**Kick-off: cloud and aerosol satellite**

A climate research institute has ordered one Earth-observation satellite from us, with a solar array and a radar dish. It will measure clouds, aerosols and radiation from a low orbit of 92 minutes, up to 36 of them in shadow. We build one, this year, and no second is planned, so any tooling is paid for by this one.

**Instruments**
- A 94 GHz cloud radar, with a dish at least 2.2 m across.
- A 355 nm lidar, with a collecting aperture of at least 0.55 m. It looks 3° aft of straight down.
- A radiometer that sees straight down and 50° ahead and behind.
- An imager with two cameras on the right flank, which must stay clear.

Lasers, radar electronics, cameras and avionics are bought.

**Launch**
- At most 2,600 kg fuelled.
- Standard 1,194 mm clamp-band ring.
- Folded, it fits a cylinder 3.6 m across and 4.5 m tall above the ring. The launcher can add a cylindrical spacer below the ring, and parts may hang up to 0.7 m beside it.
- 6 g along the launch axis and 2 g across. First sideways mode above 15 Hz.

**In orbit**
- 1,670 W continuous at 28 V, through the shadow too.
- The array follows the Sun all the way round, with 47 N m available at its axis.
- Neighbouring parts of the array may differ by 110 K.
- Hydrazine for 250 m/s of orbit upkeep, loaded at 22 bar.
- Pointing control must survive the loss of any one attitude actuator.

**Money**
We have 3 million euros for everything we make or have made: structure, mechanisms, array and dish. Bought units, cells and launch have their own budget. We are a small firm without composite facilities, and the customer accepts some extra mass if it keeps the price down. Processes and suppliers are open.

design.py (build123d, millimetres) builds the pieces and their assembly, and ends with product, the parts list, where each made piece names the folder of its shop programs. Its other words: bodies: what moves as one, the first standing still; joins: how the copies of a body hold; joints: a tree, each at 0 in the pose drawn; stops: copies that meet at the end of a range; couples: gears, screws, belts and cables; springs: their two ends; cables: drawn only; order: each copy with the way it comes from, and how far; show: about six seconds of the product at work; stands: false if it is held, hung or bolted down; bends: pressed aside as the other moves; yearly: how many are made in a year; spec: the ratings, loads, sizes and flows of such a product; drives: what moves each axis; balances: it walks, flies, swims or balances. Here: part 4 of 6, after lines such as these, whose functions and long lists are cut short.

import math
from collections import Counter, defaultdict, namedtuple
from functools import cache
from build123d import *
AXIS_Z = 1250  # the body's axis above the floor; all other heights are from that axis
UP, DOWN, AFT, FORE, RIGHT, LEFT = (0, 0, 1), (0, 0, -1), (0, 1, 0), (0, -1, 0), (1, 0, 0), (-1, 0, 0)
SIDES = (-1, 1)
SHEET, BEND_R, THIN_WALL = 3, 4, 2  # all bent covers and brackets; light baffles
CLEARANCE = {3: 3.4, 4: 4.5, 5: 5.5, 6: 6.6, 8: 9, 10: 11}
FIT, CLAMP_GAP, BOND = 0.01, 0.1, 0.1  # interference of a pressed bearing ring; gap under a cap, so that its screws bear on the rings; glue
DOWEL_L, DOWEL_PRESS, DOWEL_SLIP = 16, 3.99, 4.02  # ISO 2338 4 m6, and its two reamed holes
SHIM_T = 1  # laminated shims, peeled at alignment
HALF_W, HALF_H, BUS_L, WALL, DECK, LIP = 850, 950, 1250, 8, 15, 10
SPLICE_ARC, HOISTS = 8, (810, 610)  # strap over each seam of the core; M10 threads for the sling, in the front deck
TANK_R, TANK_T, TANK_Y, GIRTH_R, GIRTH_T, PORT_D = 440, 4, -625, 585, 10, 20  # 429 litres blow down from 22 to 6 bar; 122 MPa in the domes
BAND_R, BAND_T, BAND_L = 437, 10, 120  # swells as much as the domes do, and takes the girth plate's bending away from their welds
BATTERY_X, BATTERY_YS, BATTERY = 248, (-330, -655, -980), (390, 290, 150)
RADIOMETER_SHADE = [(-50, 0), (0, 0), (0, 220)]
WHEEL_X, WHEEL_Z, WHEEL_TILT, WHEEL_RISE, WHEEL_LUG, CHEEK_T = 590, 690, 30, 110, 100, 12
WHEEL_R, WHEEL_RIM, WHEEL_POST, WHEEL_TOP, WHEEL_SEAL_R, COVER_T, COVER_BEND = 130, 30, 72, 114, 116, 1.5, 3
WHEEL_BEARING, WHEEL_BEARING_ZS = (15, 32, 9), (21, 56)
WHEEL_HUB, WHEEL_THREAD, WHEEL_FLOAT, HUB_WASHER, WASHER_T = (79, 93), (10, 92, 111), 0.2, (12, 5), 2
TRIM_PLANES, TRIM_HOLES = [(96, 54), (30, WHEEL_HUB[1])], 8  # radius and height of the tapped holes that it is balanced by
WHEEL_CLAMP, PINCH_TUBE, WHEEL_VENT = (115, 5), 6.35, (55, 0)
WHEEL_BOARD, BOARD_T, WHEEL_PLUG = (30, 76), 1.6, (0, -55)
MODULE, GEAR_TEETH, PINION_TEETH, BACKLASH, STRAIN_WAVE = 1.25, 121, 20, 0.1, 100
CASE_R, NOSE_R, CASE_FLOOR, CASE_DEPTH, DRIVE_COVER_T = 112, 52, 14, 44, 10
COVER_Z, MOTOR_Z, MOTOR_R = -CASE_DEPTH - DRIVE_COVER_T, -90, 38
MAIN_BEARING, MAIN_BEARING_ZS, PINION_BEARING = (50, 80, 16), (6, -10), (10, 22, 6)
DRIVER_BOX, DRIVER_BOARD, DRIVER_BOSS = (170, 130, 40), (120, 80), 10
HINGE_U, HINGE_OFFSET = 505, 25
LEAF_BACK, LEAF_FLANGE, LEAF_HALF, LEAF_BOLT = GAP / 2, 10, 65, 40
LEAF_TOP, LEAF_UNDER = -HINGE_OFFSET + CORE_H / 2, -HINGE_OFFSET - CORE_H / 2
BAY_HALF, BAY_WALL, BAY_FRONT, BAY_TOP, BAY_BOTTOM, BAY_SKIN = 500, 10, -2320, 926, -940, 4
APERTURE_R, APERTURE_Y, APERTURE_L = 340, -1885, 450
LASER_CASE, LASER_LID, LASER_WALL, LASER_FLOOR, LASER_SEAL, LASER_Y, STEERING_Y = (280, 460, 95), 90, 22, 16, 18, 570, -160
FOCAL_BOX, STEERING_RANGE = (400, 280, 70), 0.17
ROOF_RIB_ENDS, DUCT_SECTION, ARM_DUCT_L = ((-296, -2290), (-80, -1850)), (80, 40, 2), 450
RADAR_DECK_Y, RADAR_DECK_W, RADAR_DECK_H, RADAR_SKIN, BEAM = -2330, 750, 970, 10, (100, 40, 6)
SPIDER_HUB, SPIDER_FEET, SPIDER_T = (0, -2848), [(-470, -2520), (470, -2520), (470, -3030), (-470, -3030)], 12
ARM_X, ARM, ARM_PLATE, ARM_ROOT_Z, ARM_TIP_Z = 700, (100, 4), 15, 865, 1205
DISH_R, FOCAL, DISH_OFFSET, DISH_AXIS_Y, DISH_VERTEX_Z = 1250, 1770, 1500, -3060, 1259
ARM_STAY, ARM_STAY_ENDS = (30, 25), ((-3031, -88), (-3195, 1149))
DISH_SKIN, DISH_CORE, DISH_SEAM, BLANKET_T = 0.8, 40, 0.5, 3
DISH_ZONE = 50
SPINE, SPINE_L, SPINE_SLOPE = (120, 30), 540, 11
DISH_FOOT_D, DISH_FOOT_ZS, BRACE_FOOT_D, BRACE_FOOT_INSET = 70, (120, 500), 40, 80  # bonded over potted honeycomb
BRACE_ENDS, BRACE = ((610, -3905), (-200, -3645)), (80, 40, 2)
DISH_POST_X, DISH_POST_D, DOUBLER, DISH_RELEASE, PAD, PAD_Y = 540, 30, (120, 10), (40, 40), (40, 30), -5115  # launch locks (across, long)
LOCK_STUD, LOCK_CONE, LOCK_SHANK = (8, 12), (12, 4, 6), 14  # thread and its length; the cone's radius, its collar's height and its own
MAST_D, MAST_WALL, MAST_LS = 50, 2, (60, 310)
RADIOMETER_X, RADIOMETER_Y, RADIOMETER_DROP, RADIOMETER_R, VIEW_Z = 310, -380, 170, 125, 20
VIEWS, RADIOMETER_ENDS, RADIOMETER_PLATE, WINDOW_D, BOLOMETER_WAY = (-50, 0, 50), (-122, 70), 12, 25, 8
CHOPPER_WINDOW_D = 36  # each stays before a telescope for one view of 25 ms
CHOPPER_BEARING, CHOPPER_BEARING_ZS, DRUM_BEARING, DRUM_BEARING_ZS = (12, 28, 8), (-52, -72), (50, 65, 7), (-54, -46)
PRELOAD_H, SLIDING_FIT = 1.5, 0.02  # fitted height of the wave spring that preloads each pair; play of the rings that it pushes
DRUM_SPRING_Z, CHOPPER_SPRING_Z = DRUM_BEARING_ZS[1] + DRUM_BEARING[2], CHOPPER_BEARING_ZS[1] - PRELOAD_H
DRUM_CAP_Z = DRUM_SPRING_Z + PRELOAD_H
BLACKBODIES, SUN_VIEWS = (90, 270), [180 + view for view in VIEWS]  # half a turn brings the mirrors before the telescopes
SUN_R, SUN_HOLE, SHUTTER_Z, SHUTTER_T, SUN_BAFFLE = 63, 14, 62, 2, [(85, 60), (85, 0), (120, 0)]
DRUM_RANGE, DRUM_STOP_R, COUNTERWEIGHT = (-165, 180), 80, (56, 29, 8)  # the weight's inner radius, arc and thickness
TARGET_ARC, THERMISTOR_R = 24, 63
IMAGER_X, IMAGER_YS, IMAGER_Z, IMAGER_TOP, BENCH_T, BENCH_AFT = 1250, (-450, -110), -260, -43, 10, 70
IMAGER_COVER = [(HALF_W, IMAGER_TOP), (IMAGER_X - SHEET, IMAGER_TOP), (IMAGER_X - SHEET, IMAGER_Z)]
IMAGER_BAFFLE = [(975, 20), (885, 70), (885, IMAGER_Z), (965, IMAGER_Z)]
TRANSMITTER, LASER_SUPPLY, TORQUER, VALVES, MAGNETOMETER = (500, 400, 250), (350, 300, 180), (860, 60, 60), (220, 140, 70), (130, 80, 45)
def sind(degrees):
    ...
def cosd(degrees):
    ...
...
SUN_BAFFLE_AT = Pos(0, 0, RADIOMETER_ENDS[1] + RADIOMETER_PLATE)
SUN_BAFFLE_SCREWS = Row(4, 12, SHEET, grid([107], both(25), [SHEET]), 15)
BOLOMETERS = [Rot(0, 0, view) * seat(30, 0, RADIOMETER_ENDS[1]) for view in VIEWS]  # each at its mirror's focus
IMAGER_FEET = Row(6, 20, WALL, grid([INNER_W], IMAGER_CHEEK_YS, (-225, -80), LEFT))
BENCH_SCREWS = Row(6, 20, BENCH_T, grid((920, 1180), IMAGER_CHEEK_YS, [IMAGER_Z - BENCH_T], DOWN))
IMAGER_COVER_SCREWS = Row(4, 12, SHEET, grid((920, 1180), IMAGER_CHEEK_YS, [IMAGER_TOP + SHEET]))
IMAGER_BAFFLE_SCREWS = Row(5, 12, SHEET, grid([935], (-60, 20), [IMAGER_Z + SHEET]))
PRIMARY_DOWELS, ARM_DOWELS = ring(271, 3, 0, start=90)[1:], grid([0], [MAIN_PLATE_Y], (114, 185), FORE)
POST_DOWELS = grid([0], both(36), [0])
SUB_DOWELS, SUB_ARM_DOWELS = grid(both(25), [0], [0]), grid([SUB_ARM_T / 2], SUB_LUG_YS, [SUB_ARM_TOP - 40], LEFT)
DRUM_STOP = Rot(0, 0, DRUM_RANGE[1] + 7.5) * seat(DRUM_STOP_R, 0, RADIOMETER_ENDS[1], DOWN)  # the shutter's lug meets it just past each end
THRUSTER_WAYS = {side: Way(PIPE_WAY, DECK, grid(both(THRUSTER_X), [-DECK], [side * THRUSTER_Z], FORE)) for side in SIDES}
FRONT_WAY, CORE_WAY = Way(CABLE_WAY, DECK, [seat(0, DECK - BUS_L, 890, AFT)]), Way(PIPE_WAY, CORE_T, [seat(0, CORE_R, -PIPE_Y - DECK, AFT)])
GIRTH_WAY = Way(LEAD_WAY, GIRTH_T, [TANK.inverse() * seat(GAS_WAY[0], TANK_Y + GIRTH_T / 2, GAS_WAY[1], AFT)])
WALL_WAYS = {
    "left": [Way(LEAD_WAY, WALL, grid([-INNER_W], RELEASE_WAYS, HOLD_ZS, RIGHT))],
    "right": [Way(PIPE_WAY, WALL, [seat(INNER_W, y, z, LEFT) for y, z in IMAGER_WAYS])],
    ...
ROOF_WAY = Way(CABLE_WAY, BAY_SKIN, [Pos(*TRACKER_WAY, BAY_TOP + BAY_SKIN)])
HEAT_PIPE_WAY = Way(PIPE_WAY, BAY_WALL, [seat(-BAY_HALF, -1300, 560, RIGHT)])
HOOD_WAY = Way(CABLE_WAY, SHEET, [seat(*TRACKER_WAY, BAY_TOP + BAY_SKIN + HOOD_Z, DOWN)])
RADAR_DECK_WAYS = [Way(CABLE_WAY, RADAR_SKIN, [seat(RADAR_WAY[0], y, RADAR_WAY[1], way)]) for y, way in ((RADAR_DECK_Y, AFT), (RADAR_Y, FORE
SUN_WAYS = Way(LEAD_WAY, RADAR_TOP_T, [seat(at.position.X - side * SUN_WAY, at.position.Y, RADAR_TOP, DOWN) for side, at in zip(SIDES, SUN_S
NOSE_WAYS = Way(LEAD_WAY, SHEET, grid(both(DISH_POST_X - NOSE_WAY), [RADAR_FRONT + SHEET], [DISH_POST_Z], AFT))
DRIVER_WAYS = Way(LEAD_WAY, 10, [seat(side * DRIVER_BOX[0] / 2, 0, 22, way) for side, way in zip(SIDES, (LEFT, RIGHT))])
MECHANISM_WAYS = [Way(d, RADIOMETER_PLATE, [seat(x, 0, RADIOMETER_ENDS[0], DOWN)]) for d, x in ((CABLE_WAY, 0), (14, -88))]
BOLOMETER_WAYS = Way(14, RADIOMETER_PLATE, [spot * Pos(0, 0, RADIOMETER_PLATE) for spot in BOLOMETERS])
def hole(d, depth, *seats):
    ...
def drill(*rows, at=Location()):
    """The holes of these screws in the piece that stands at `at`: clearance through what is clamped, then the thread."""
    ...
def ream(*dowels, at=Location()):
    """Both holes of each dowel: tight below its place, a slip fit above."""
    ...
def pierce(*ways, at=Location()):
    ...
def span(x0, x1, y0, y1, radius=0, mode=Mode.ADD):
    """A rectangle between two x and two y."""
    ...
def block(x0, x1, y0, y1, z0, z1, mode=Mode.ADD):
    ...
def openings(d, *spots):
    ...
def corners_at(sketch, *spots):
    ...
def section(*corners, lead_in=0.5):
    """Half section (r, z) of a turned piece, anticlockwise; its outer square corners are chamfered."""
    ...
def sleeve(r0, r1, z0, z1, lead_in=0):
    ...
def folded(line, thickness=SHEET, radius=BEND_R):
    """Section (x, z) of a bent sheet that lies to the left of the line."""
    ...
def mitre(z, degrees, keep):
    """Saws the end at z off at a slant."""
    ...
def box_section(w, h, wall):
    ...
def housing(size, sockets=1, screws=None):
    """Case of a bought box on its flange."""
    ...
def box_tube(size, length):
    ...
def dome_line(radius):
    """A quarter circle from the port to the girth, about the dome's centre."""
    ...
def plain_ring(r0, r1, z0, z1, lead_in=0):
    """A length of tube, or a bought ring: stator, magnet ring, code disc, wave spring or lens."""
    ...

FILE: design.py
def make_post_doubler():
    """Spreads a dish post's moment in the thin nose."""
    return plain_ring(CLEARANCE[8] / 2, DOUBLER[0] / 2, 0, DOUBLER[1])


def make_dish_release():
    """A spanner on its collar tightens the segments on the stud, and so draws the cone into the cup."""
    (d, height), (thread, length), (cone_r, _, cone_h) = DISH_RELEASE, LOCK_STUD, LOCK_CONE
    floor, bore = height - cone_h - LOCK_SHANK - 2, cone_r - cone_h
    with BuildPart() as unit:
        revolve(section((0, -length), (thread / 2, -length), (thread / 2, 0), (d / 2 - 3, 0), (d / 2 - 3, height), (cone_r, height), (bore, height - cone_h), (bore, floor), (0, floor), lead_in=0), Axis.Z)
        with BuildSketch(Plane.XY.offset(4)):
            RegularPolygon(d / 2 - 2, 6, major_radius=False)
        extrude(amount=10)
    return unit.part


def make_lock_stud():
    """Stays in the dish's pad; the release's segments hold its shank."""
    (thread, length), (r, collar, cone_h) = LOCK_STUD, LOCK_CONE
    tip = collar + cone_h
    with BuildPart() as stud:
        revolve(section((0, -length), (thread / 2, -length), (thread / 2, 0), (r, 0), (r, collar), (r - cone_h, tip), (thread / 2, tip), (thread / 2, tip + LOCK_SHANK), (0, tip + LOCK_SHANK), lead_in=0), Axis.Z)
        for side in SIDES:
            block(side * r - 1, side * r + 1, -r, r, 0, collar + 1, Mode.SUBTRACT)
    return stud.part


def make_dish_pad():
    with BuildPart() as pad:
        revolve(sleeve(0, PAD[0] / 2, -PAD[0], PAD[1]), Axis.Z)
        mitre(0, DISH_PADS[0].mitres()[0], Keep.TOP)
        hole(LOCK_STUD[0], LOCK_STUD[1] + 3, Pos(0, 0, PAD[1]))
    return pad.part


def make_dish_arm():
    arm, (side, wall) = ARMS[0], ARM
    with BuildPart() as tube:
        extrude(box_section(side, side, wall).moved(Pos(0, 0, -side)), arm.length() + 2 * side)
        mitre(0, arm.mitres()[0], Keep.TOP)
        mitre(arm.length(), arm.mitres()[1], Keep.BOTTOM)
    return tube.part


def arm_plate(place, row):
    with BuildPart() as plate:
        with BuildSketch():
            RectangleRounded(124, 140, 6)
        extrude(amount=ARM_PLATE)
        drill(row, at=place)
    return plate.part


def make_arm_root():
    return arm_plate(ARM_ROOTS[1], ARM_ROOT_ROWS[1])


def make_arm_tip():
    return arm_plate(ARM_TIPS[0], CLEVIS_SCREWS.on(DISH_HINGES[0]))


def make_hinge_shim():
    """Takes the welded arm's error out of the dish's hinge line."""
    with BuildPart() as shim:
        block(-LEAF_HALF + 3, LEAF_HALF - 3, -LEAF_BACK - SHIM_T, -LEAF_BACK, LEAF_UNDER, LEAF_TOP)
        drill(CLEVIS_SCREWS._replace(grip=LEAF_FLANGE + SHIM_T))
    return shim.part


def make_arm_stay():
    """Props a dish arm on the radar's wall."""
    width, depth = ARM_STAY
    with BuildPart() as bar:
        block(-width / 2, width / 2, -depth / 2, depth / 2, -depth, round(ARM_STAY_RUN.length) + depth)
        drill(ARM_STAY_SCREWS[0], at=ARM_STAYS[0])
    return bar.part


def make_arm_duct():
    return box_tube(DUCT_SECTION, ARM_DUCT_L)


def dish_line():
    """The parent parabola (y, z), from its vertex forward."""
    return [(-r, -r * r / (4 * FOCAL)) for r in range(0, DISH_OFFSET + DISH_R + 600, DISH_ZONE)]


def dish_layer(low, high, turn):
    with BuildPart() as layer:
        with BuildSketch(Plane.YZ.rotated((0, 0, 90 - turn))):
            Polygon(*[(y, z + high) for y, z in dish_line()], *[(y, z + low) for y, z in reversed(dish_line())], align=None)
        revolve(axis=Axis.Z, revolution_arc=turn)
        with Locations((0, -DISH_OFFSET)):
            Cylinder(DISH_R, 3 * DISH_R, mode=Mode.INTERSECT)
    return layer.part


@cache
def make_right_dish_skin():
    """Half of a skin, as the laser is narrower than the dish; the seam is filled with epoxy"""
    with BuildPart() as skin:
        add(dish_layer(-DISH_SKIN, 0, 90))
        split(bisect_by=Plane.YZ.offset(DISH_SEAM / 2))
    return skin.part


@cache
def make_left_dish_skin():
    with BuildPart() as skin:
        add(mirror(make_right_dish_skin(), Plane.YZ, Mode.PRIVATE))
    return skin.part


def make_dish_core():
    return dish_layer(BOND, BOND + DISH_CORE, 180)


def make_dish_spine():
    with BuildPart() as bar:
        block(-SPINE[0] / 2, SPINE[0] / 2, -SPINE[1] / 2, SPINE[1] / 2, -SPINE[1], SPINE_L)
        split(bisect_by=Plane.XY.rotated((-SPINE_SLOPE, 0, 0)), keep=Keep.TOP)
        drill(TANG_SCREWS._replace(reach=0).on(DISH_HINGES[0]), at=SPINES[0])
        drill(SPINE_SCREWS)
    return bar.part


def make_dish_blanket():
    """Keeps the Sun off the back skin, so that both skins stay within 1 K and the dish does not bow."""
    feet = [(foot, DISH_FOOT_D) for pair in DISH_FEET.values() for foot in pair] + [(foot, BRACE_FOOT_D) for foot in BRACE_FEET.values()]
    with BuildPart() as blanket:
        add(dish_layer(DISH_BACK + BOND, DISH_BACK + BLANKET_T, 180))
        for foot, d in feet:
            hole(d + 6, 2 * d, DISH.inverse() * foot.frame() * Pos(0, 0, d))
    return blanket.part


def bonded_foot(foot, d, *rows):
    """Its mitred sole lies on the dish's back."""
    with BuildPart() as bar:
        revolve(sleeve(0, d / 2, -d, round(foot.length(), 2)), Axis.Z)
        mitre(0, foot.mitres()[0], Keep.TOP)
        drill(*rows, at=foot.frame())
    return bar.part


def make_aft_dish_foot():
    return bonded_foot(DISH_FEET["Aft dish foot"][0], DISH_FOOT_D, SPINE_SCREWS.on(SPINES[0]))


def make_fore_dish_foot():
    return bonded_foot(DISH_FEET["Fore dish foot"][0], DISH_FOOT_D, SPINE_SCREWS.on(SPINES[0]))


def make_right_brace_foot():
    return bonded_foot(BRACE_FEET["Right brace foot"], BRACE_FOOT_D)


def make_left_brace_foot():
    return bonded_foot(BRACE_FEET["Left brace foot"], BRACE_FOOT_D)


def make_dish_brace():
    with BuildPart() as tube:
        extrude(box_section(*BRACE), BRACE_RUN.length)
    return tube.part


# Radiometer
def radiometer_plate(end, ways, *rows):
    with BuildPart() as plate:
        with BuildSketch() as side:
            Polygon(*RADIOMETER_FACETS, align=None)
            fillet(corners_at(side, *RADIOMETER_FACETS[1:-1]), 3 * BEND_R)
        extrude(amount=RADIOMETER_PLATE)
        pierce(*ways, at=Pos(0, 0, RADIOMETER_ENDS[end]))
        drill(*RADIOMETER_FEET, RADIOMETER_COVER_SCREWS, *rows, at=Pos(0, 0, RADIOMETER_ENDS[end]))
    return plate.part


def make_mechanism_plate():
    return radiometer_plate(0, MECHANISM_WAYS, DRUM_POST_SCREWS)


def make_telescope_baseplate():
    """A Sun port lies over each telescope."""
    with BuildPart() as plate:
        add(radiometer_plate(1, [BOLOMETER_WAYS], BLOCK_SCREWS, SUN_BAFFLE_SCREWS.on(SUN_BAFFLE_AT)))
        hole(SUN_HOLE, RADIOMETER_PLATE, *[Rot(0, 0, view) * Pos(SUN_R, 0, RADIOMETER_PLATE) for view in VIEWS])
        ream(DRUM_STOP, at=Pos(0, 0, RADIOMETER_ENDS[1]))
    return plate.part


def make_diffuser():
    """Lies over the three Sun ports, and scatters sunlight through them."""
    half = VIEWS[-1] + 12
    with BuildPart() as quartz:
        revolve(sleeve(SUN_R - SUN_HOLE, SUN_R + SUN_HOLE, 0, 3).rotate(Axis.Z, -half), Axis.Z, 2 * half)
    return quartz.part


def make_sun_baffle():
    """Keeps earthshine off the diffuser."""
    with BuildPart() as baffle:
        extrude(folded(SUN_BAFFLE), 45, both=True)
        drill(SUN_BAFFLE_SCREWS)
    return baffle.part


def make_radiometer_cover():
    with BuildPart() as cover:
        extrude(folded(RADIOMETER_FACETS), (RADIOMETER_ENDS[1] + RADIOMETER_PLATE - RADIOMETER_ENDS[0]) / 2, both=True)
        hole(40, SHEET, *[RADIOMETER_COVER_AT.inverse() * spot for spot in windows(RADIOMETER_R + SHEET, VIEWS)])
        drill(RADIOMETER_COVER_SCREWS, at=RADIOMETER_COVER_AT)
    return cover.part


def make_radiometer_radiator():
    with BuildPart() as radiator:
        extrude(folded(RADIOMETER_SHADE), 330, both=True)
        drill(SHIELD_SCREWS)
    return radiator.part


def windows(radius, angles):
    return [Rot(0, 0, angle) * seat(radius, 0, VIEW_Z, RIGHT) for angle in angles]


def make_drum_post():
    """Carries the chopper and its motor inside, the calibration drum and its motor outside."""
    base = RADIOMETER_ENDS[0] + RADIOMETER_PLATE
    bore, journal, top = (CHOPPER_BEARING[1] + SLIDING_FIT) / 2, (DRUM_BEARING[0] - SLIDING_FIT) / 2, DRUM_CAP_Z
    with BuildPart() as hub:
        revolve(section((24, base), (60, base), (60, -102), (38, -102), (38, -98), (35, -98), (35, -76), (27, -76), (27, -54), (journal, -54), (journal, top),
                        (11.5, top), (11.5, -44), (bore, -44), (bore, -80), (24, -80)), Axis.Z)
        drill(DRUM_POST_SCREWS, DRUM_CAP_SCREWS)
    return hub.part


def make_chopper_spacer():
    """Bonded in behind the chopper's bearings, as the seat of their wave spring."""
    return plain_ring(11.5, CHOPPER_BEARING[1] / 2 - 0.03, -79, CHOPPER_SPRING_Z, 0.3)


def make_chopper_sleeve():
    """Holds the inner rings of the chopper's bearings apart."""
    return plain_ring(6.05, 8, CHOPPER_BEARING_ZS[1] + CHOPPER_BEARING[2], CHOPPER_BEARING_ZS[0], 0.3)


def make_drum_lock_ring():
    """Bonded in over the calibration drum's bearings."""
    return plain_ring(30, DRUM_BEARING[1] / 2 - 0.04, DRUM_SPRING_Z, DRUM_SPRING_Z + 4, 0.3)


def make_chopper_reader():
    """A quarter ring, so that the stator's lead passes beside it."""
    with BuildPart() as head:
        revolve(sleeve(13.6, 23.97, -106, -100), Axis.Z, 90)
    return head.part


def make_drum_cap():
    with BuildPart() as cap:
        with BuildSketch():
            Circle(27)
            openings(22, (0, 0))
        extrude(amount=3)
        drill(DRUM_CAP_SCREWS, at=Pos(0, 0, DRUM_CAP_Z))
    return cap.part


def make_calibration_drum():
    bore = (DRUM_BEARING[1] - FIT) / 2
    with BuildPart() as drum:
        revolve(section((47, -98), (52, -98), (52, -42), (74, -42), (74, SHUTTER_Z), (70, SHUTTER_Z), (70, -36), (bore, -36), (bore, -54), (30.5, -54), (30.5, -58), (44, -58), (44, -80), (47, -80)), Axis.Z)
        hole(WINDOW_D, 8, *windows(74, VIEWS))
        hole(7, 6, *[Rot(0, 0, angle) * Pos(THERMISTOR_R, 0, -36) for angle in BLACKBODIES])
    return drum.part


def make_chopper_drum():
    journal = (CHOPPER_BEARING[0] + FIT) / 2
    with BuildPart() as drum:
        revolve(section((0, -104), (journal, -104), (journal, -44), (8, -44), (8, -30), (54, -30), (54, 50), (52, 50), (52, -24), (0, -24)), Axis.Z)
        hole(CHOPPER_WINDOW_D, 8, *windows(54, range(0, 360, 90)))
    return drum.part


def make_quartz_filter():
    with BuildPart() as quartz:
        revolve(sleeve(52, 54, 0, 2 * VIEW_Z), Axis.Z)
        with Locations(*windows(54, [0])):
            Cylinder(CHOPPER_WINDOW_D / 2 - BOND, 16, mode=Mode.INTERSECT)
    return quartz.part


def make_blackbody():
    with BuildPart() as pad:
        revolve(sleeve(58, 69.9, VIEW_Z - 15, VIEW_Z + 15).rotate(Axis.Z, -TARGET_ARC / 2), Axis.Z, TARGET_ARC)
    return pad.part


def make_calibration_mirror():
    """Turns the light of a Sun port into a telescope."""
    half = SUN_HOLE / 2
    with BuildPart() as prism:
        with BuildSketch(Plane.XZ):
            Polygon((SUN_R - half, VIEW_Z - half - 2), (SUN_R + half, VIEW_Z - half - 2), (SUN_R + half, VIEW_Z + half), (SUN_R - half, VIEW_Z - half), align=None)
        extrude(amount=10, both=True)
        Cylinder(69.9, 4 * VIEW_Z, mode=Mode.INTERSECT)
    return prism.part


def make_sun_shutter():
    """Covers the Sun ports except while the mirrors stand under them. Its lug is the drum's stop."""
    with BuildPart() as shutter:
        with BuildSketch():
            Circle(74)
            span(0, DRUM_STOP_R + 6, -5, 5, 2)
            openings(100, (0, 0))
            openings(SUN_HOLE, *[(SUN_R * cosd(angle), SUN_R * sind(angle)) for angle in SUN_VIEWS])
        extrude(amount=SHUTTER_T)
    return shutter.part


def make_counterweight():
    """Brings the drum's centre of mass onto its axis, so that the stepper's detent holds it through launch."""
    inner, arc, thickness = COUNTERWEIGHT
    with BuildPart() as weight:
        revolve(sleeve(inner, 69.9, 0, thickness).rotate(Axis.Z, -arc / 2), Axis.Z, arc)
    return weight.part


def make_chopper_rotor():
    with BuildPart() as rotor:
        revolve(section((6.02, -98), (13, -98), (13, -80), (8, -80), (8, CHOPPER_BEARING_ZS[1]), (6.02, CHOPPER_BEARING_ZS[1]), lead_in=0), Axis.Z)
    return rotor.part


def make_drum_reader():
    with BuildPart() as head:
        block(-80, -57, -10, 10, -101, -92)
        block(-80, -62, -10, 10, RADIOMETER_ENDS[0] + RADIOMETER_PLATE, -101)
    return head.part


def make_telescope_block():
    with BuildPart() as body:
        revolve(sleeve(0, 48, 0, RADIOMETER_ENDS[1], lead_in=0.5), Axis.Z)
        hole(20, 96, *windows(48, VIEWS))
        hole(BOLOMETER_WAY, RADIOMETER_ENDS[1] - VIEW_Z, *BOLOMETERS)
        drill(BLOCK_SCREWS)
    return body.part


# Imager
def make_imager_bench():
    with BuildPart() as bench:
        with BuildSketch():
            span(HALF_W, IMAGER_X, IMAGER_YS[0], BENCH_AFT)
            openings(70, *[tuple(place.position)[:2] for _, _, place in CAMERAS])
        extrude(amount=BENCH_T)
        drill(BENCH_SCREWS, IMAGER_BAFFLE_SCREWS, *feet_of(CAMERAS), at=IMAGER_BENCH)
    return bench.part


def make_imager_cheek():
    with BuildPart() as cheek:
        with BuildSketch() as side:
            span(HALF_W, IMAGER_X - SHEET, IMAGER_Z, IMAGER_TOP)
            fillet(corners_at(side, IMAGER_COVER[1]), 2 * BEND_R)
        extrude(amount=CHEEK_T)
        drill(IMAGER_FEET, BENCH_SCREWS, IMAGER_COVER_SCREWS, at=IMAGER_CHEEKS[0])
    return cheek.part


def make_imager_cover():
    with BuildPart() as cover:
        extrude(folded(IMAGER_COVER), (IMAGER_YS[1] - IMAGER_YS[0]) / 2, both=True)
        drill(IMAGER_COVER_SCREWS, at=IMAGER_COVER_AT)
    return cover.part


def make_imager_baffle():
    with BuildPart() as baffle:
        extrude(folded(IMAGER_BAFFLE), 75, both=True)
        drill(IMAGER_BAFFLE_SCREWS, at=IMAGER_BAFFLE_AT)
    return baffle.part


def camera(size):
    with BuildPart() as unit:
        housing(size)
        revolve(section((0, -6), (28, -6), (30, -BENCH_T), (33, -BENCH_T), (33, 0), (0, 0), lead_in=0), Axis.Z)
    return unit.part


# Bought rings and tiles: (inner radius, outer radius, from, to)
RINGS = {
    "Wheel stator": (24.02, 35, 48, 66), "Wheel magnets": (35.5, 39.97, 48, 66), "Wave spring": (13.2, 15.7, 70, WHEEL_POST),
    "Chopper stator": (13.5, 23.97, -98, -80), "Chopper code ring": (6.02, 13, -102, -98),
    "Drum stator": (35.02, 42, -98, -80), "Drum rotor": (42.5, 46.97, -98, -80), "Drum code ring": (52.03, 56, -98, -94),
    "Chopper spring": (11.5, 13.8, CHOPPER_SPRING_Z, CHOPPER_BEARING_ZS[1]), "Drum spring": (25.2, 27.2, DRUM_SPRING_Z, DRUM_CAP_Z),
    "Drum shim": (30, 32.4, DRUM_BEARING_ZS[0] + DRUM_BEARING[2], DRUM_BEARING_ZS[1]),
    "Exit lens": (0, 50, 35, 47), "Entry lens": (0, 17.4, -120, -112), "Laser window": (0, 9.9, -8, 0),
    "Tank heater": (BAND_R + BAND_T + 0.05, BAND_R + BAND_T + 0.45, -52, -14),
    "Radiometer mirror": (0, 9.9, -86, -80), "Bolometer": (0, 3.9, -40, 0),
}
TILES = {"Large radiator": (500, 597), "Small radiator": (165, 120), "Battery radiator": (330, 235), "Nadir radiator": (380, 330), "Small nadir radiator": (250, 220),
         "Transmitter radiator": (230, 250), "Bay radiator": (140, 280), "Radar radiator": (250, 870)}
UNITS = [unit for units in (*WALL_UNITS.values(), *BAY_UNITS, *RADAR_UNITS, RADAR_DECK_UNITS, [("Valve unit", VALVES, VALVES_AT)]) for unit in units]
BOXES = {name: size for name, size, _ in UNITS}

# Assembly: every copy gets its place, its body, its joins and its step
WORLD = Pos(0, 0, AXIS_Z)
AT, BODIES, JOINS, GROUPS = defaultdict(list), defaultdict(list), [], defaultdict(int)
JOINTS, DRIVES, STOPS, COUPLES, SPRINGS, BENDS = [], [], [], [], [], []


def point(at, *xyz):
    return [round(value, 3) for value in (WORLD * at * Pos(*xyz or (0, 0, 0))).position]


def heading(at, way):
    return [round(value, 5) + 0 for value in (at * Pos(*way)).position - at.position]


def join(how, copies, others):
    JOINS.extend([copy, other, how] for copy in copies for other in others)


class Bench:
    """A group that is built aside. Places are in its frame; a piece comes from `way`, in its own axes."""

    def __init__(self, name, frame=Location(), body="platform", steps=None):
        GROUPS[name] += 1
        self.name, self.frame, self.body, self.steps = f"{name} {GROUPS[name]}", frame, body, [] if steps is None else steps

    def at(self, frame=Location(), body=None):
        """The same group, seen from another frame or for another body."""
        return Bench("", self.frame * frame, body or self.body, self.steps)

    def copy(self, piece, place, body=None):
        AT[piece].append(WORLD * self.frame * place)
        BODIES[body or self.body].append(f"{piece}-{len(AT[piece])}")
        return BODIES[body or self.body][-1]

    def put(self, piece, *places, way=UP, travel=150, **joins):
        ways, copies = defaultdict(list), []
        for place in places or [Location()]:
            copies.append(self.copy(piece, place))
            ways[tuple(heading(self.frame * place, way))].append(copies[-1])
        self.steps += [{"put": names, "from": list(along), "travel": travel} for along, names in ways.items()]
        for how, others in joins.items():
            join(how, copies, others)
        return copies

    def unit(self, parts, place=Location(), way=UP, travel=150):
        """The parts of one bought unit, each on its body."""
        copies = [self.copy(piece, place, body) for piece, body in parts.items()]
        self.steps.append({"put": copies, "from": heading(self.frame * place, way), "travel": travel})
        return copies

    def bearing(self, name, place, inner, outer, way=UP):
        return self.unit({f"{name} inner ring": inner, f"{name} outer ring": outer}, place, way)

    def screw(self, *rows, depth=0):
        return [copy for row in rows for copy in self.put(f"Screw M{row.d}x{row.length}", *row.seats, travel=row.length + depth + 5)]

    def reach(self, row, side):
        """Screws that are brought in from one side, and then driven."""
        for spot in row.seats:
            out = heading(self.frame * spot, Vector(UP) * (row.length + 5))
            self.steps.append({"put": [self.copy(f"Screw M{row.d}x{row.length}", spot)], "path": [out, heading(self.frame, side(spot.position))]})

    def line(self, wall, *ways):
        for way in ways:
            self.put(f"Grommet {way.d}x{way.wall}", *way.seats, travel=way.wall + 5, glue=wall)

    def dowel(self, piece, *seats):
        self.put("Dowel", *[spot * Pos(0, 0, -DOWEL_L / 2) for spot in seats], travel=DOWEL_L, press=piece)

    def equip(self, units):
        for piece, size, place in units:
            self.put(piece, place, travel=30)
            self.screw(feet(size).on(place))

    def fit(self, group, way, travel=150, place=Location()):
        self.steps += [{"group": group.name, "steps": group.steps}, {"put": ["@" + group.name], "from": heading(group.frame * place, way), "travel": travel}]


def joint(name, on, at, way=UP, **more):
    """A hinge; the body that it moves has its name."""
    JOINTS.append({"name": name, "type": "hinge", "on": on, "moves": name, "at": point(at), "axis": heading(at, way), **more})


def drive(name, by, rated, peak, speed):
    DRIVES.append({"joint": name, "by": by, "rated": rated, "peak": peak, "speed": speed})


def build_core(bench):
    tank = Bench("tank", TANK)
    band = tank.put("Tank band", Pos(0, 0, -BAND_L / 2))
    girth = tank.put("Tank girth", Pos(0, 0, -GIRTH_T / 2), weld=band)
    for pole, vane in zip(POLES, ("Outlet vane", "Inlet vane")):
        half = Bench("tank half", TANK * pole)
        dome = half.put("Tank dome", weld=band)
        half.put("Tank port", Pos(0, 0, dome_line(TANK_R + TANK_T)[0][1]) * FLIP, weld=dome)
        half.put(vane, *VANE_SPOTS, way=AFT, travel=600, weld=dome)
        tank.fit(half, DOWN)
    tank.put("Tank heater", way=DOWN, glue=band)
    tank.line(girth, GIRTH_WAY)
    across = [place * Rot(0, 0, 90) for place in HOOPS]  # each hoop's butt lies under the middle of a shell
    hoops = bench.put("Core hoop", across[1])
    bench.fit(tank, DOWN, 600)
    bench.screw(TANK_SCREWS)
    shells = [bench.put("Core shell", HOOPS[0] * turn, way=AFT, travel=700, glue=hoops)[0] for turn in (Location(), HALF_TURN)]
    bench.put("Core hoop", across[0], across[2], way=DOWN, glue=shells)
    bench.put("Core splice", *[HOOPS[0] * Rot(0, 0, seam - SPLICE_ARC / 2) for seam in (0, 180)], way=RIGHT, glue=shells)
    for shell, turn in zip(shells, (Location(), HALF_TURN)):
        bench.at(HOOPS[0] * turn).line([shell], CORE_WAY)
    upper = Bench("aft deck")
    upper.line(upper.put("Upper aft deck", AFT_DECK), THRUSTER_WAYS[1])
    upper.put("Valve unit", VALVES_AT)
    upper.screw(VALVE_SCREWS.on(VALVES_AT))
    for piece, place in zip(("Arming socket", "Umbilical socket"), SKIN_SOCKETS):
        upper.put(piece, place)
    upper.screw(SKIN_SOCKET_SCREWS.on(*SKIN_SOCKETS))
    bench.fit(upper, AFT)
    bench.line(bench.put("Lower aft deck", AFT_DECK, way=DOWN), THRUSTER_WAYS[-1])
    bench.put("Fill valve", *FILL_VALVES)
    bench.screw(FILL_SCREWS.on(*FILL_VALVES))
    bench.put("Launch ring", seat(0, 0, 0, AFT))
    bench.screw(LAUNCH_SCREWS)
    bench.put("Outrigger rib", *OUTRIGGER_RIBS, way=AFT)
    bench.screw(RIB_FOOT_SCREWS.on(*OUTRIGGER_RIBS))
    bench.line(bench.put("Upper front deck", FRONT_DECK), FRONT_WAY)
    bench.put("Lower front deck", FRONT_DECK)
    bench.screw(CORE_SCREWS)
    bench.put("Shear cleat", *AFT_CLEATS, way=RIGHT)
    bench.screw(CLEAT_SCREWS.on(*AFT_CLEATS))


def close_up(bench):
    """Once the lines are joined and the harness is plugged in."""
    for piece, places, screws in (("Manhole cover", [MANHOLE], MANHOLE_SCREWS), ("Harness hatch", HATCHES, HATCH_SCREWS)):
        bench.put(piece, *places, travel=30)
        bench.screw(screws.on(*places))
    bench.steps.append({"put": [bench.copy("Propellant", TANK)], "in_place": "poured"})  # pumped in through its fill valve
    bench.put("Arming plug", SKIN_SOCKETS[0], travel=30)

def build_wheel(bench, name, mount):
    bench.at(mount).put("Wheel cheek", *CHEEKS, way=AFT, travel=30)
    bench.at(mount).screw(CHEEK_SCREWS)
    case = Bench("wheel", mount * WHEEL)
    base = case.put("Wheel base")
    case.put("Hermetic socket", Pos(*WHEEL_PLUG), way=DOWN, glue=base)
    case.put("Pinch tube", Pos(*WHEEL_VENT), way=DOWN, glue=base)
    spindle = Bench("spindle", case.frame, name)
    shaft = spindle.put("Wheel shaft")
    for z, way in zip(WHEEL_BEARING_ZS, (DOWN, UP)):
        join("press", spindle.bearing("Wheel bearing", Pos(0, 0, z), name, "platform", way)[:1], shaft)
    case.fit(spindle, UP)
    turning_side = case.at(body=name)
    turning_side.put("Hub sleeve")
    case.put("Bearing spacer")
    case.put("Wave spring")
    case.put("Wheel cap", Pos(0, 0, WHEEL_POST))
    case.screw(WHEEL_CAP_SCREWS)
    case.put("Wheel board", Pos(0, 0, WHEEL_RIM))
    case.screw(WHEEL_BOARD_SCREWS)
    stator = case.put("Wheel stator", glue=base)
    rotor = Bench("flywheel", case.frame, name)
    flywheel = rotor.put("Flywheel", press=shaft)
    magnets = rotor.put("Wheel magnets", way=DOWN, glue=flywheel)
    case.fit(rotor, UP)
    turning_side.put("Hub washer", Pos(0, 0, WHEEL_HUB[1]))
    turning_side.put("Wheel nut", Pos(0, 0, WHEEL_HUB[1] + HUB_WASHER[1]))
    turning_side.put("Set screw", *[spot for radius, z in TRIM_PLANES for spot in ring(radius, 2, z)], travel=15)
    case.put("Wheel seal", Pos(0, 0, WHEEL_RIM - 0.8))
    case.put("Wheel cover", seat(0, 0, WHEEL_TOP, DOWN), way=DOWN)
    case.put("Cover clamp", Pos(0, 0, WHEEL_RIM + COVER_T))
    case.screw(WHEEL_COVER_SCREWS)
    bench.fit(case, UP, 40)
    bench.at(case.frame).screw(WHEEL_FEET)
    joint(name, "platform", case.frame)
    drive(name, stator + magnets, 0.14, 0.2, 4300 * 6)


def build_wing_drive(bench):
    unit = Bench("wing drive", DRIVE)
    shaft = unit.at(MESHED, "wing")
    case = unit.put("Drive case")
    main = [unit.bearing("Main bearing", Pos(0, 0, z), "wing", "platform", DOWN) for z in MAIN_BEARING_ZS]
    unit.put("Bearing retainer", way=DOWN)
    unit.screw(RETAINER_SCREWS)
    shaft.put("Drive shaft", press=[inner for inner, _ in main])
    gear = shaft.put("Drive gear", way=DOWN)
    shaft.screw(GEAR_SCREWS)
    spindle = Bench("pinion", DRIVE * PINION, "pinion")
    pinion = spindle.put("Drive pinion")
    front = spindle.bearing("Pinion bearing", Pos(0, 0, -CASE_FLOOR), "pinion", "platform")
    rear = spindle.bearing("Pinion bearing", Pos(0, 0, -CASE_DEPTH - PINION_BEARING[2]), "pinion", "platform", DOWN)
    join("press", [front[0], rear[0]], pinion)
    unit.fit(spindle, DOWN)  # case and cover are warmed, so that no force passes the balls
    join("press", front[1:], case)
    unit.put("Dowel", *DRIVE_DOWELS, way=DOWN, press=case)
    unit.put("Drive cover", way=DOWN, press=rear[1:])
    unit.screw(DRIVE_COVER_SCREWS)
    reducer = Bench("reducer", DRIVE * PINION)
    reducer.put("Reducer housing")
    _, flexspline, generator = reducer.unit({"Circular spline": "platform", "Flexspline": "pinion", "Wave generator": "stepper"}, way=DOWN)
    reducer.screw(SPLINE_SCREWS)
    unit.fit(reducer, DOWN)
    stepper = unit.unit({"Stepper stator": "platform", "Stepper rotor": "stepper"}, PINION * Pos(0, 0, MOTOR_Z), DOWN)
    unit.screw(MOTOR_SCREWS.on(PINION))
    slip_ring = unit.unit({"Slip ring stator": "platform", "Slip ring rotor": "wing"}, Pos(0, 0, COVER_Z), DOWN)
    unit.screw(SLIP_RING_SCREWS)
    join("glue", [flexspline], pinion)
    join("glue", [generator], stepper[1:])
    join("glue", slip_ring[1:], gear)
    bench.fit(unit, DOWN)
    bench.at(DRIVE).screw(CASE_SCREWS)
    joint("wing", "platform", DRIVE)
    joint("pinion", "platform", DRIVE * PINION)
    joint("stepper", "platform", DRIVE * PINION)
    COUPLES.append({"follows": "pinion", "drive": "wing", "ratio": -GEAR_TEETH / PINION_TEETH, "between": pinion + gear})
    COUPLES.append({"follows": "stepper", "drive": "pinion", "ratio": -STRAIN_WAVE, "between": [generator, flexspline], "unit": True})
    drive("wing", stepper, 47, 55, 0.27)  # 0.13 N m through 605:1 at 60 to 70 per cent


def build_struts(bench, struts, tube, plug, screws, way):
    for strut in struts:
        group = Bench("strut", bench.frame)
        pipe = group.put(tube, strut.frame())
        group.put(plug, *strut.plugs(), way=DOWN, glue=pipe)
        bench.fit(group, way(strut), 60)
    bench.screw(*screws)


def build_laser_head(bench, name, place):
    head = Bench("laser head", bench.frame * place)
    case = head.put("Laser case")
    head.put("Laser window", LASER_WINDOW, glue=case)
    head.put("Laser feedthrough", LASER_PLUG * FLIP, way=DOWN, glue=case)
    head.put("Evaporator", EVAPORATOR_AT)
    head.screw(EVAPORATOR_SCREWS.on(EVAPORATOR_AT))
    head.put("Laser", LASER_AT)
    head.screw(LASER_SCREWS.on(LASER_AT))
    base, gimbal, glass = head.unit({"Steering base": "platform", "Steering gimbal": f"{name} tip", "Steering mirror": f"{name} tilt"}, STEERING)
    head.screw(STEERING_SCREWS.on(STEERING))
    head.put("Laser seal")
    bench.fit(head, UP)
    bench.put("Laser lid", place * seat(0, 0, LASER_CASE[2] + LASER_LID, DOWN), way=DOWN)
    bench.screw(LASER_HEAD_SCREWS.on(place))
    for axis, on, way, by in ((f"{name} tip", "platform", UP, [base, gimbal]), (f"{name} tilt", f"{name} tip", RIGHT, [gimbal, glass])):
        joint(axis, on, head.frame * STEERING, way, range=both(STEERING_RANGE))
        drive(axis, by, 0.3, 0.5, 10)


def build_lidar(bench):
    lidar = Bench("lidar", LIDAR)
    lidar.put("Lidar baseplate", BASEPLATE)
    for piece, places in (("Short foot", LIDAR_FOOT_ATS[:2]), ("Tall foot", LIDAR_FOOT_ATS[2:])):
        lidar.at(LIDAR.inverse()).put(piece, *places, way=AFT)
    lidar.screw(BASEPLATE_SCREWS)
    for name, place in zip(("left beam", "right beam"), LASER_HEADS):
        build_laser_head(lidar, name, place)
    for place, upper, lower in zip(EXPANDERS, *SADDLES):
        optics = Bench("expander", LIDAR * place)
        barrel = optics.put("Beam expander")
        optics.put("Exit lens", glue=barrel)
        optics.put("Entry lens", way=DOWN, glue=barrel)
        optics.put("Emission baffle", Pos(0, 0, 20), glue=barrel)
        optics.put("Expander saddle", place.inverse() * upper, way=DOWN)
        optics.screw(EXPANDER_SCREWS)
        optics.put("Baffle saddle", place.inverse() * lower, travel=550)
        lidar.fit(optics, AFT)
    lidar.screw(SADDLE_SCREWS.on(*SADDLES[0], *SADDLES[1]))
    telescope = Bench("telescope", LIDAR)
    telescope.dowel(telescope.put("Telescope plate", MAIN_PLATE), *ARM_DOWELS, *[PRIMARY * spot for spot in PRIMARY_DOWELS])
    telescope.put("Primary mirror", PRIMARY)
    telescope.screw(PRIMARY_SCREWS.on(PRIMARY))
    telescope.put("Secondary arm", SECONDARY_ARM, way=LEFT)
    telescope.screw(ARM_SCREWS)
    telescope.put("Focus shim", SECONDARY)
    telescope.put("Secondary mirror", SECONDARY)
    telescope.put("Sun shield", SUN_SHIELD_AT)
    telescope.screw(SECONDARY_SCREW)
    focal = Bench("focal plane", LIDAR * FOCAL_AT)
    case = focal.put("Focal housing")
    focal.put("Fold mirror", Pos(0, 0, 10), glue=case)
    focal.put("Spectral filter", Pos(0, 0, 10), glue=case)
    focal.put("Fibre coupler", *COUPLERS, glue=case)
    focal.put("Alignment camera", ALIGNMENT_CAMERA, glue=case)
    telescope.fit(focal, DOWN)
    telescope.screw(FOCAL_SCREWS.on(FOCAL_AT))
    telescope.put("Telescope radiator", TELESCOPE_RADIATOR_AT)
    telescope.screw(TELESCOPE_RADIATOR_SCREWS.on(TELESCOPE_RADIATOR_AT))
    lidar.fit(telescope, UP)
    lidar.screw(MAIN_PLATE_SCREWS)
    build_struts(lidar, STAYS, "Telescope stay", "Stay plug", STAY_SCREWS, lambda stay: Vector(stay.start_face) + stay.end_face)
    lidar.at(LIDAR.inverse()).put("Tracker cheek", *TRACKER_CHEEKS, way=LEFT)
    lidar.screw(TRACKER_CHEEK_SCREWS)
    bench.fit(lidar, UP)
    bench.reach(FOOT_SCREWS, lambda at: (math.copysign(700, at.X), 0, 0))


def build_trackers(bench):
    """The star trackers share the lidar's baseplate; the hood only shades their table."""
    stand = Bench("tracker table")
    table = stand.put("Tracker table", TRACKER_TABLE_AT)
    stand.dowel(table, *[place * spot for place in TRACKER_POSTS for spot in POST_DOWELS])
    posts = stand.put("Sensor post", *TRACKER_POSTS)
    stand.screw(POST_SCREW.on(*TRACKER_POSTS))
    bench.fit(stand, UP)
    bench.screw(TRACKER_TABLE_SCREWS)
    hood = Bench("hood")
    hood.line(hood.put("Roof hood", HOOD_AT), HOOD_WAY)
    bench.fit(hood, UP, 260)
    bench.screw(HOOD_SCREWS.on(HOOD_AT), HOOD_CLEAT_SCREWS.on(*AFT_CLEATS[:2]))
    for place, post in zip(TRACKER_POSTS, posts):
        face = bench.at(place * POST_FACE * Rot(0, 0, 90))
        face.dowel([post], *POST_DOWELS)
        tracker = face.put("Star tracker")
        face.screw(POST_FACE_SCREWS)
        face.put("Tracker baffle", Pos(0, 0, 150), glue=tracker)


def build_bay(bench):
    left, right = walls = [Bench("bay wall") for _ in SIDES]
    left.line(left.put("Left bay wall", BAY_WALLS[0]), HEAT_PIPE_WAY)
    left.put("Radiator stay", *RADIATOR_STAYS, way=DOWN)
    left.screw(RADIATOR_STAY_SCREWS[1])
    right.put("Bay radiator", FLANK_RADIATORS["Bay radiator"], glue=right.put("Bay wall", BAY_WALLS[1]))
    for wall, units, screws, side in zip(walls, BAY_UNITS, BAY_WALL_SCREWS, SIDES):
        wall.equip(units)
        bench.fit(wall, FORE, 1100)
        bench.screw(screws)
    floor = Bench("bay floor")
    plate = floor.put("Bay floor", BAY_FLOOR)
    floor.put("Receiver baffle", Pos(0, APERTURE_Y, BAY_BOTTOM - BAY_SKIN - LIP), glue=plate)
    bench.fit(floor, FORE, 500, LIDAR)
    bench.screw(FLOOR_SCREWS, SKIN_SCREWS.on(*AFT_CLEATS[2:]))
    roof = bench.put("Bay roof", BAY_ROOF)
    bench.line(roof, ROOF_WAY)
    bench.screw(ROOF_SCREWS)
    build_trackers(bench)
    bench.put("Roof rib", ROOF_RIB, way=AFT, glue=roof)
    bench.put("Radiator post", *RADIATOR_POSTS)
    bench.put("Roof radiator", ROOF_RADIATOR_AT)
    bench.screw(ROOF_RADIATOR_SCREWS.on(*RADIATOR_POSTS))


def build_mast(bench, place, tube, head):
    mast = bench.at(place)
    foot = mast.put("Mast foot")
    mast.screw(MAST_SCREWS)
    pipe = mast.put(tube, Pos(0, 0, 6), glue=foot)
    mast.put(head, Pos(0, 0, 6 + MAST_LS[tube == "Long mast"]), glue=pipe)


def build_radar(bench):
    build_struts(bench, EDGE_STRUTS, "Edge strut", "Edge plug", [], lambda strut: FORE)
    build_struts(bench, CROSS_STRUTS, "Cross strut", "Cross plug", STRUT_SCREWS[:1], lambda strut: FORE)
    deck = Bench("radar deck")
    top_beam = deck.put("Top beam", CROSS_BEAMS[1])
    deck.at(MAST_POST).dowel(top_beam, *POST_DOWELS)
    deck.put("Sensor post", MAST_POST)
    deck.screw(MAST_POST_SCREW.on(MAST_POST), depth=BEAM[1])
    back = deck.put("Radar deck back", RADAR_AFT_SKIN, way=DOWN, glue=top_beam)
    deck.line(back, RADAR_DECK_WAYS[0])
    deck.put("Bottom beam", CROSS_BEAMS[0], way=LEFT, glue=back)
    left_beam = deck.put("Left beam", SIDE_BEAMS[0], way=LEFT, glue=back)
    deck.put("Right beam", SIDE_BEAMS[1], way=LEFT, glue=back)
    deck.put("Harness duct", DUCT, way=LEFT, glue=left_beam)
    deck.put("Shear cleat", *FORE_CLEATS, *WALL_CLEATS, way=RIGHT)
    deck.screw(CLEAT_SCREWS.on(*FORE_CLEATS, *WALL_CLEATS))
    bench.fit(deck, FORE)
    bench.screw(STRUT_SCREWS[1], SKIN_SCREWS.on(*FORE_CLEATS), WALL_CLEAT_SCREWS.on(*WALL_CLEATS))
    radar = Bench("radar")
    radar.line(radar.put("Radar deck face", RADAR_FRONT_SKIN), RADAR_DECK_WAYS[1])
    feed = radar.put("Radar feed", RADAR_DECK_UNITS[1][2])
    radar.screw(*feet_of(RADAR_DECK_UNITS[1:]))
    radar.dowel(feed, *SUB_ARM_DOWELS)
    optics = Bench("subreflector")
    optics.at(SUB).dowel(optics.put("Subreflector post", SUB_ARM), *SUB_DOWELS)
    optics.put("Subreflector", SUB, travel=30)
    optics.screw(SUB_SCREWS.on(SUB))
    radar.fit(optics, LEFT)
    radar.screw(SUB_ARM_SCREWS)
    radar.equip(RADAR_DECK_UNITS[:1])
    for place, units, screws in zip(RADAR_WALLS, RADAR_UNITS, RADAR_WALL_SCREWS):
        wall = Bench("radar wall")
        flank = wall.put("Radar wall", place)
        wall.equip(units)
        radar.fit(wall, FORE, 700)
        radar.screw(screws)
    radar.put("Radar radiator", FLANK_RADIATORS["Radar radiator"], glue=flank)
    nose = Bench("radar nose")
    sheet = nose.put("Radar nose", RADAR_NOSE_AT)
    nose.line(sheet, NOSE_WAYS)
    nose.put("Dish post", *DISH_POSTS)
    nose.put("Post doubler", *[at * seat(0, 0, -SHEET, DOWN) for at in DISH_POSTS], glue=sheet)
    nose.screw(DISH_POST_SCREW.on(*DISH_POSTS))
    nose.put("Dish release", *[at * Pos(0, 0, DISH_POST_L) for at in DISH_POSTS], travel=20)
    radar.fit(nose, FORE, 400)
    radar.screw(RADAR_NOSE_SCREWS)
    top = Bench("radar top")
    top.line(top.put("Radar top", RADAR_TOP_AT), SUN_WAYS)
    top.put("Sun sensor", *SUN_SENSORS)
    top.screw(SUN_SENSOR_SCREW.on(*SUN_SENSORS))
    top.put("Spider post", *[Pos(x, y, SPIDER_Z - HINGE_OFFSET) for x, y in SPIDER_FEET])
    spider = Bench("spider")
    spider.put("Spider", Pos(*SPIDER_HUB, SPIDER_Z))
    spider.put("Spider hub", Pos(*SPIDER_HUB, SPIDER_Z + SPIDER_T))
    spider.screw(HUB_SCREWS)
    top.fit(spider, UP)
    top.screw(SPIDER_SCREWS)
    radar.fit(top, UP)
    radar.screw(RADAR_TOP_SCREWS)
    tubes = []
    for k, (turn, inward) in enumerate(((HALF_TURN, RIGHT), (Location(), LEFT))):
        arm = Bench("dish arm")
        tubes += arm.put("Dish arm", ARMS[k].frame())
        arm.put("Arm root", ARM_ROOTS[k] * turn, way=DOWN, weld=tubes[k:])
        arm.put("Arm tip", ARM_TIPS[k], weld=tubes[k:])
        arm.put("Arm stay", ARM_STAYS[k], way=inward, weld=tubes[k:])
        radar.put("Washer", ARM_STAY_SCREWS[k].seats[0] * Pos(0, 0, -ARM_STAY_SCREWS[k].grip))
        radar.fit(arm, FORE)
        radar.screw(ARM_ROOT_ROWS[k], ARM_STAY_SCREWS[k])
    radar.put("Arm duct", ARM_DUCT, way=FORE, glue=tubes[:1])
    bench.fit(radar, FORE)
    bench.screw(RADAR_DECK_SCREWS)
    for place, tube, head in zip(MAST_FEET, ("Short mast", "Short mast", "Long mast", "Long mast"), ("S-band antenna", "Zenith antenna", "S-band antenna", "S-band antenna")):
        build_mast(bench, place, tube, head)


def build_radiometer(bench):
    unit = Bench("radiometer", RADIOMETER)
    hub = unit.put("Drum post")
    stepper = unit.put("Drum stator", glue=hub)
    drum = Bench("calibration drum", RADIOMETER, "calibration drum")
    shell = drum.put("Calibration drum")
    drum.put("Counterweight", Pos(0, 0, -36), glue=shell)
    for piece, angles in (("Blackbody", BLACKBODIES), ("Calibration mirror", SUN_VIEWS)):
        drum.put(piece, *[Rot(0, 0, angle) for angle in angles], glue=shell)
    stepper += drum.put("Drum rotor", way=DOWN, glue=shell)
    drum.put("Drum code ring", way=DOWN, glue=shell)
    unit.fit(drum, UP)
    for z, piece, body in zip(DRUM_BEARING_ZS, ("Drum shim", "Drum spring"), ("calibration drum", "platform")):
        inner, outer = unit.bearing("Drum bearing", Pos(0, 0, z), "platform", "calibration drum")
        join("press", [outer], shell)
        unit.at(body=body).put(piece)
    unit.at(body="calibration drum").put("Drum lock ring", glue=shell)
    unit.put("Drum cap", Pos(0, 0, DRUM_CAP_Z))
    unit.screw(DRUM_CAP_SCREWS)
    rings = []
    for z, piece, body in zip(CHOPPER_BEARING_ZS, ("Chopper sleeve", "Chopper spring"), ("chopper", "platform")):
        rings.append(unit.bearing("Chopper bearing", Pos(0, 0, z), "chopper", "platform", DOWN))
        unit.at(body=body).put(piece, way=DOWN)
    unit.put("Chopper spacer", way=DOWN, glue=hub)
    chopper = Bench("chopper", RADIOMETER, "chopper")
    spindle = chopper.put("Chopper drum", press=[inner for inner, _ in rings])
    chopper.put("Quartz filter", Location(), HALF_TURN, way=RIGHT, glue=spindle)
    unit.fit(chopper, UP, 200)
    unit.at(body="calibration drum").put("Sun shutter", Pos(0, 0, SHUTTER_Z), glue=shell)
    motor = unit.put("Chopper stator", way=DOWN, glue=hub) + unit.at(body="chopper").put("Chopper rotor", way=DOWN, glue=spindle)
    unit.at(body="chopper").put("Chopper code ring", way=DOWN, glue=spindle)
    unit.put("Chopper reader", Rot(0, 0, 45), way=DOWN, glue=hub)
    plate = unit.put("Mechanism plate", Pos(0, 0, RADIOMETER_ENDS[0]), way=DOWN)
    unit.line(plate, *MECHANISM_WAYS)
    unit.screw(DRUM_POST_SCREWS)
    unit.put("Drum reader", way=LEFT, glue=plate)
    telescopes = Bench("telescopes", RADIOMETER)
    body = telescopes.put("Telescope block")
    telescopes.put("Radiometer mirror", *windows(48, VIEWS), way=DOWN, travel=30, glue=body)
    telescopes.put("Bolometer", *BOLOMETERS, glue=body)
    baseplate = telescopes.put("Telescope baseplate", Pos(0, 0, RADIOMETER_ENDS[1]))
    telescopes.line(baseplate, BOLOMETER_WAYS)
    telescopes.screw(BLOCK_SCREWS)
    telescopes.dowel(baseplate, DRUM_STOP)
    telescopes.put("Diffuser", SUN_BAFFLE_AT, glue=baseplate)
    telescopes.put("Sun baffle", SUN_BAFFLE_AT)
    telescopes.screw(SUN_BAFFLE_SCREWS.on(SUN_BAFFLE_AT))
    unit.fit(telescopes, UP)
    unit.put("Radiometer cover", RADIOMETER_COVER_AT, way=RIGHT, travel=320)
    unit.screw(RADIOMETER_COVER_SCREWS)
    bench.fit(unit, RIGHT)
    bench.at(RADIOMETER).screw(*RADIOMETER_FEET)
    joint("calibration drum", "platform", RADIOMETER, range=DRUM_RANGE)  # under one turn, which the thermistors' wrap allows
    joint("chopper", "platform", RADIOMETER)
    drive("calibration drum", stepper, 0.6, 0.8, 90)
    drive("chopper", motor, 0.1, 0.2, 261 * 6)


def build_imager(bench):
    imager = Bench("imager")
    imager.put("Imager bench", IMAGER_BENCH)
    imager.equip(CAMERAS[:1])
    imager.put("Imager cheek", *IMAGER_CHEEKS, way=AFT)
    imager.screw(BENCH_SCREWS)
    imager.put("Imager cover", IMAGER_COVER_AT)
    imager.screw(IMAGER_COVER_SCREWS)
    bench.fit(imager, RIGHT)
    bench.screw(IMAGER_FEET)

def build_walls(bench):
    walls, plates = {}, {}
    for name, place in (("left", LEFT_WALL), ("right", RIGHT_WALL), ("top", TOP_WALL), ("bottom", BOTTOM_WALL)):
        walls[name] = Bench(f"{name} wall")
        plates[name] = walls[name].put(f"{name.title()} wall", place)
        walls[name].line(plates[name], *WALL_WAYS[name])
        walls[name].put(*("Side rib", SIDE_RIBS[name]) if name in SIDE_RIBS else ("Cross rib", *CROSS_RIBS[name]), way=AFT if name in ("right", "bottom") else FORE, glue=plates[name])
        walls[name].equip(WALL_UNITS[name])
    left, right, top, bottom = walls.values()
    driver = left.at(DRIVER)
    driver.line(driver.put("Driver case"), DRIVER_WAYS)
    driver.put("Driver board", Pos(0, 0, DRIVER_BOSS))
    driver.screw(DRIVER_BOARD_SCREWS)
    driver.put("Driver lid", Pos(0, 0, DRIVER_BOX[2]))
    driver.screw(DRIVER_FEET)
    left.put("Outrigger", *OUTRIGGERS)
    left.screw(OUTRIGGER_SCREWS.on(*OUTRIGGERS))
    left.put("Cord foot", *WALL_RELEASES, *OUTER_RELEASES)
    left.put("Short release", *WALL_RELEASES)
    left.put("Long release", *OUTER_RELEASES)
    left.screw(RELEASE_SCREWS.on(*WALL_RELEASES, *OUTER_RELEASES))
    radiator = left.put("Lidar radiator", LIDAR_RADIATOR, way=DOWN)
    left.screw(LIDAR_RADIATOR_SCREWS)
    left.put("Condenser", LIDAR_RADIATOR * Pos(0, 0, BAY_SKIN), glue=radiator)
    right.put("Transmitter radiator", FLANK_RADIATORS["Transmitter radiator"], glue=plates["right"])
    build_imager(right)
    for place in BATTERIES:
        battery = top.put("Battery", place)
        top.screw(feet(BATTERY).on(place))
        top.put("Battery radiator", place * Pos(0, 0, BATTERY[2]), glue=battery)
    for piece, place, screws in (("Aft shield", AFT_SHIELD_AT, SHIELD_SCREWS), ("Side shield", SIDE_SHIELD_AT, SIDE_SHIELD_SCREWS), *[("Magnetometer", at, SENSOR_SCREWS) for at in MAGNETOMETERS]):
        top.put(piece, place)
        top.screw(screws.on(place))
    for place in ANTENNAS:
        cup = top.put("Antenna cup", place)
        top.screw(ANTENNA_SCREW.on(place))
        top.put("Navigation antenna", place * Pos(0, 0, 125), glue=cup)
    for piece, place in RADIATORS.items():
        side = "top" if place.position.Z > 0 else "bottom"
        walls[side].put(piece, place, glue=plates[side])
    build_radiometer(bottom)
    for piece, place, screws in (("X-band antenna", X_BAND_ANTENNA, X_BAND_SCREWS), ("Radiometer radiator", SHADE_AT, SHIELD_SCREWS)):
        bottom.put(piece, place)
        bottom.screw(screws.on(place))
    for name, way in zip(walls, (LEFT, RIGHT, UP, DOWN)):
        bench.fit(walls[name], way, 300)
        bench.screw(WALL_SCREWS[name], *[row for side, row in EDGE_SCREWS.items() if side == name])
    bench.screw(OUTRIGGER_DECK_SCREWS.on(*OUTRIGGERS), OUTRIGGER_RIB_SCREWS.on(*OUTRIGGERS), RADIATOR_STAY_SCREWS[0])
    bench.put("Imager baffle", IMAGER_BAFFLE_AT, way=AFT)
    bench.screw(IMAGER_BAFFLE_SCREWS)
    bench.equip(CAMERAS[1:])
    for place in THRUSTER_BRACKETS:
        pair = Bench("thrusters", place)
        pair.put("Thruster bracket")
        pair.put("Thruster", *THRUSTERS)
        pair.screw(THRUSTER_SCREWS.on(*THRUSTERS))
        bench.fit(pair, UP)
        bench.screw(BRACKET_SCREWS.on(place))
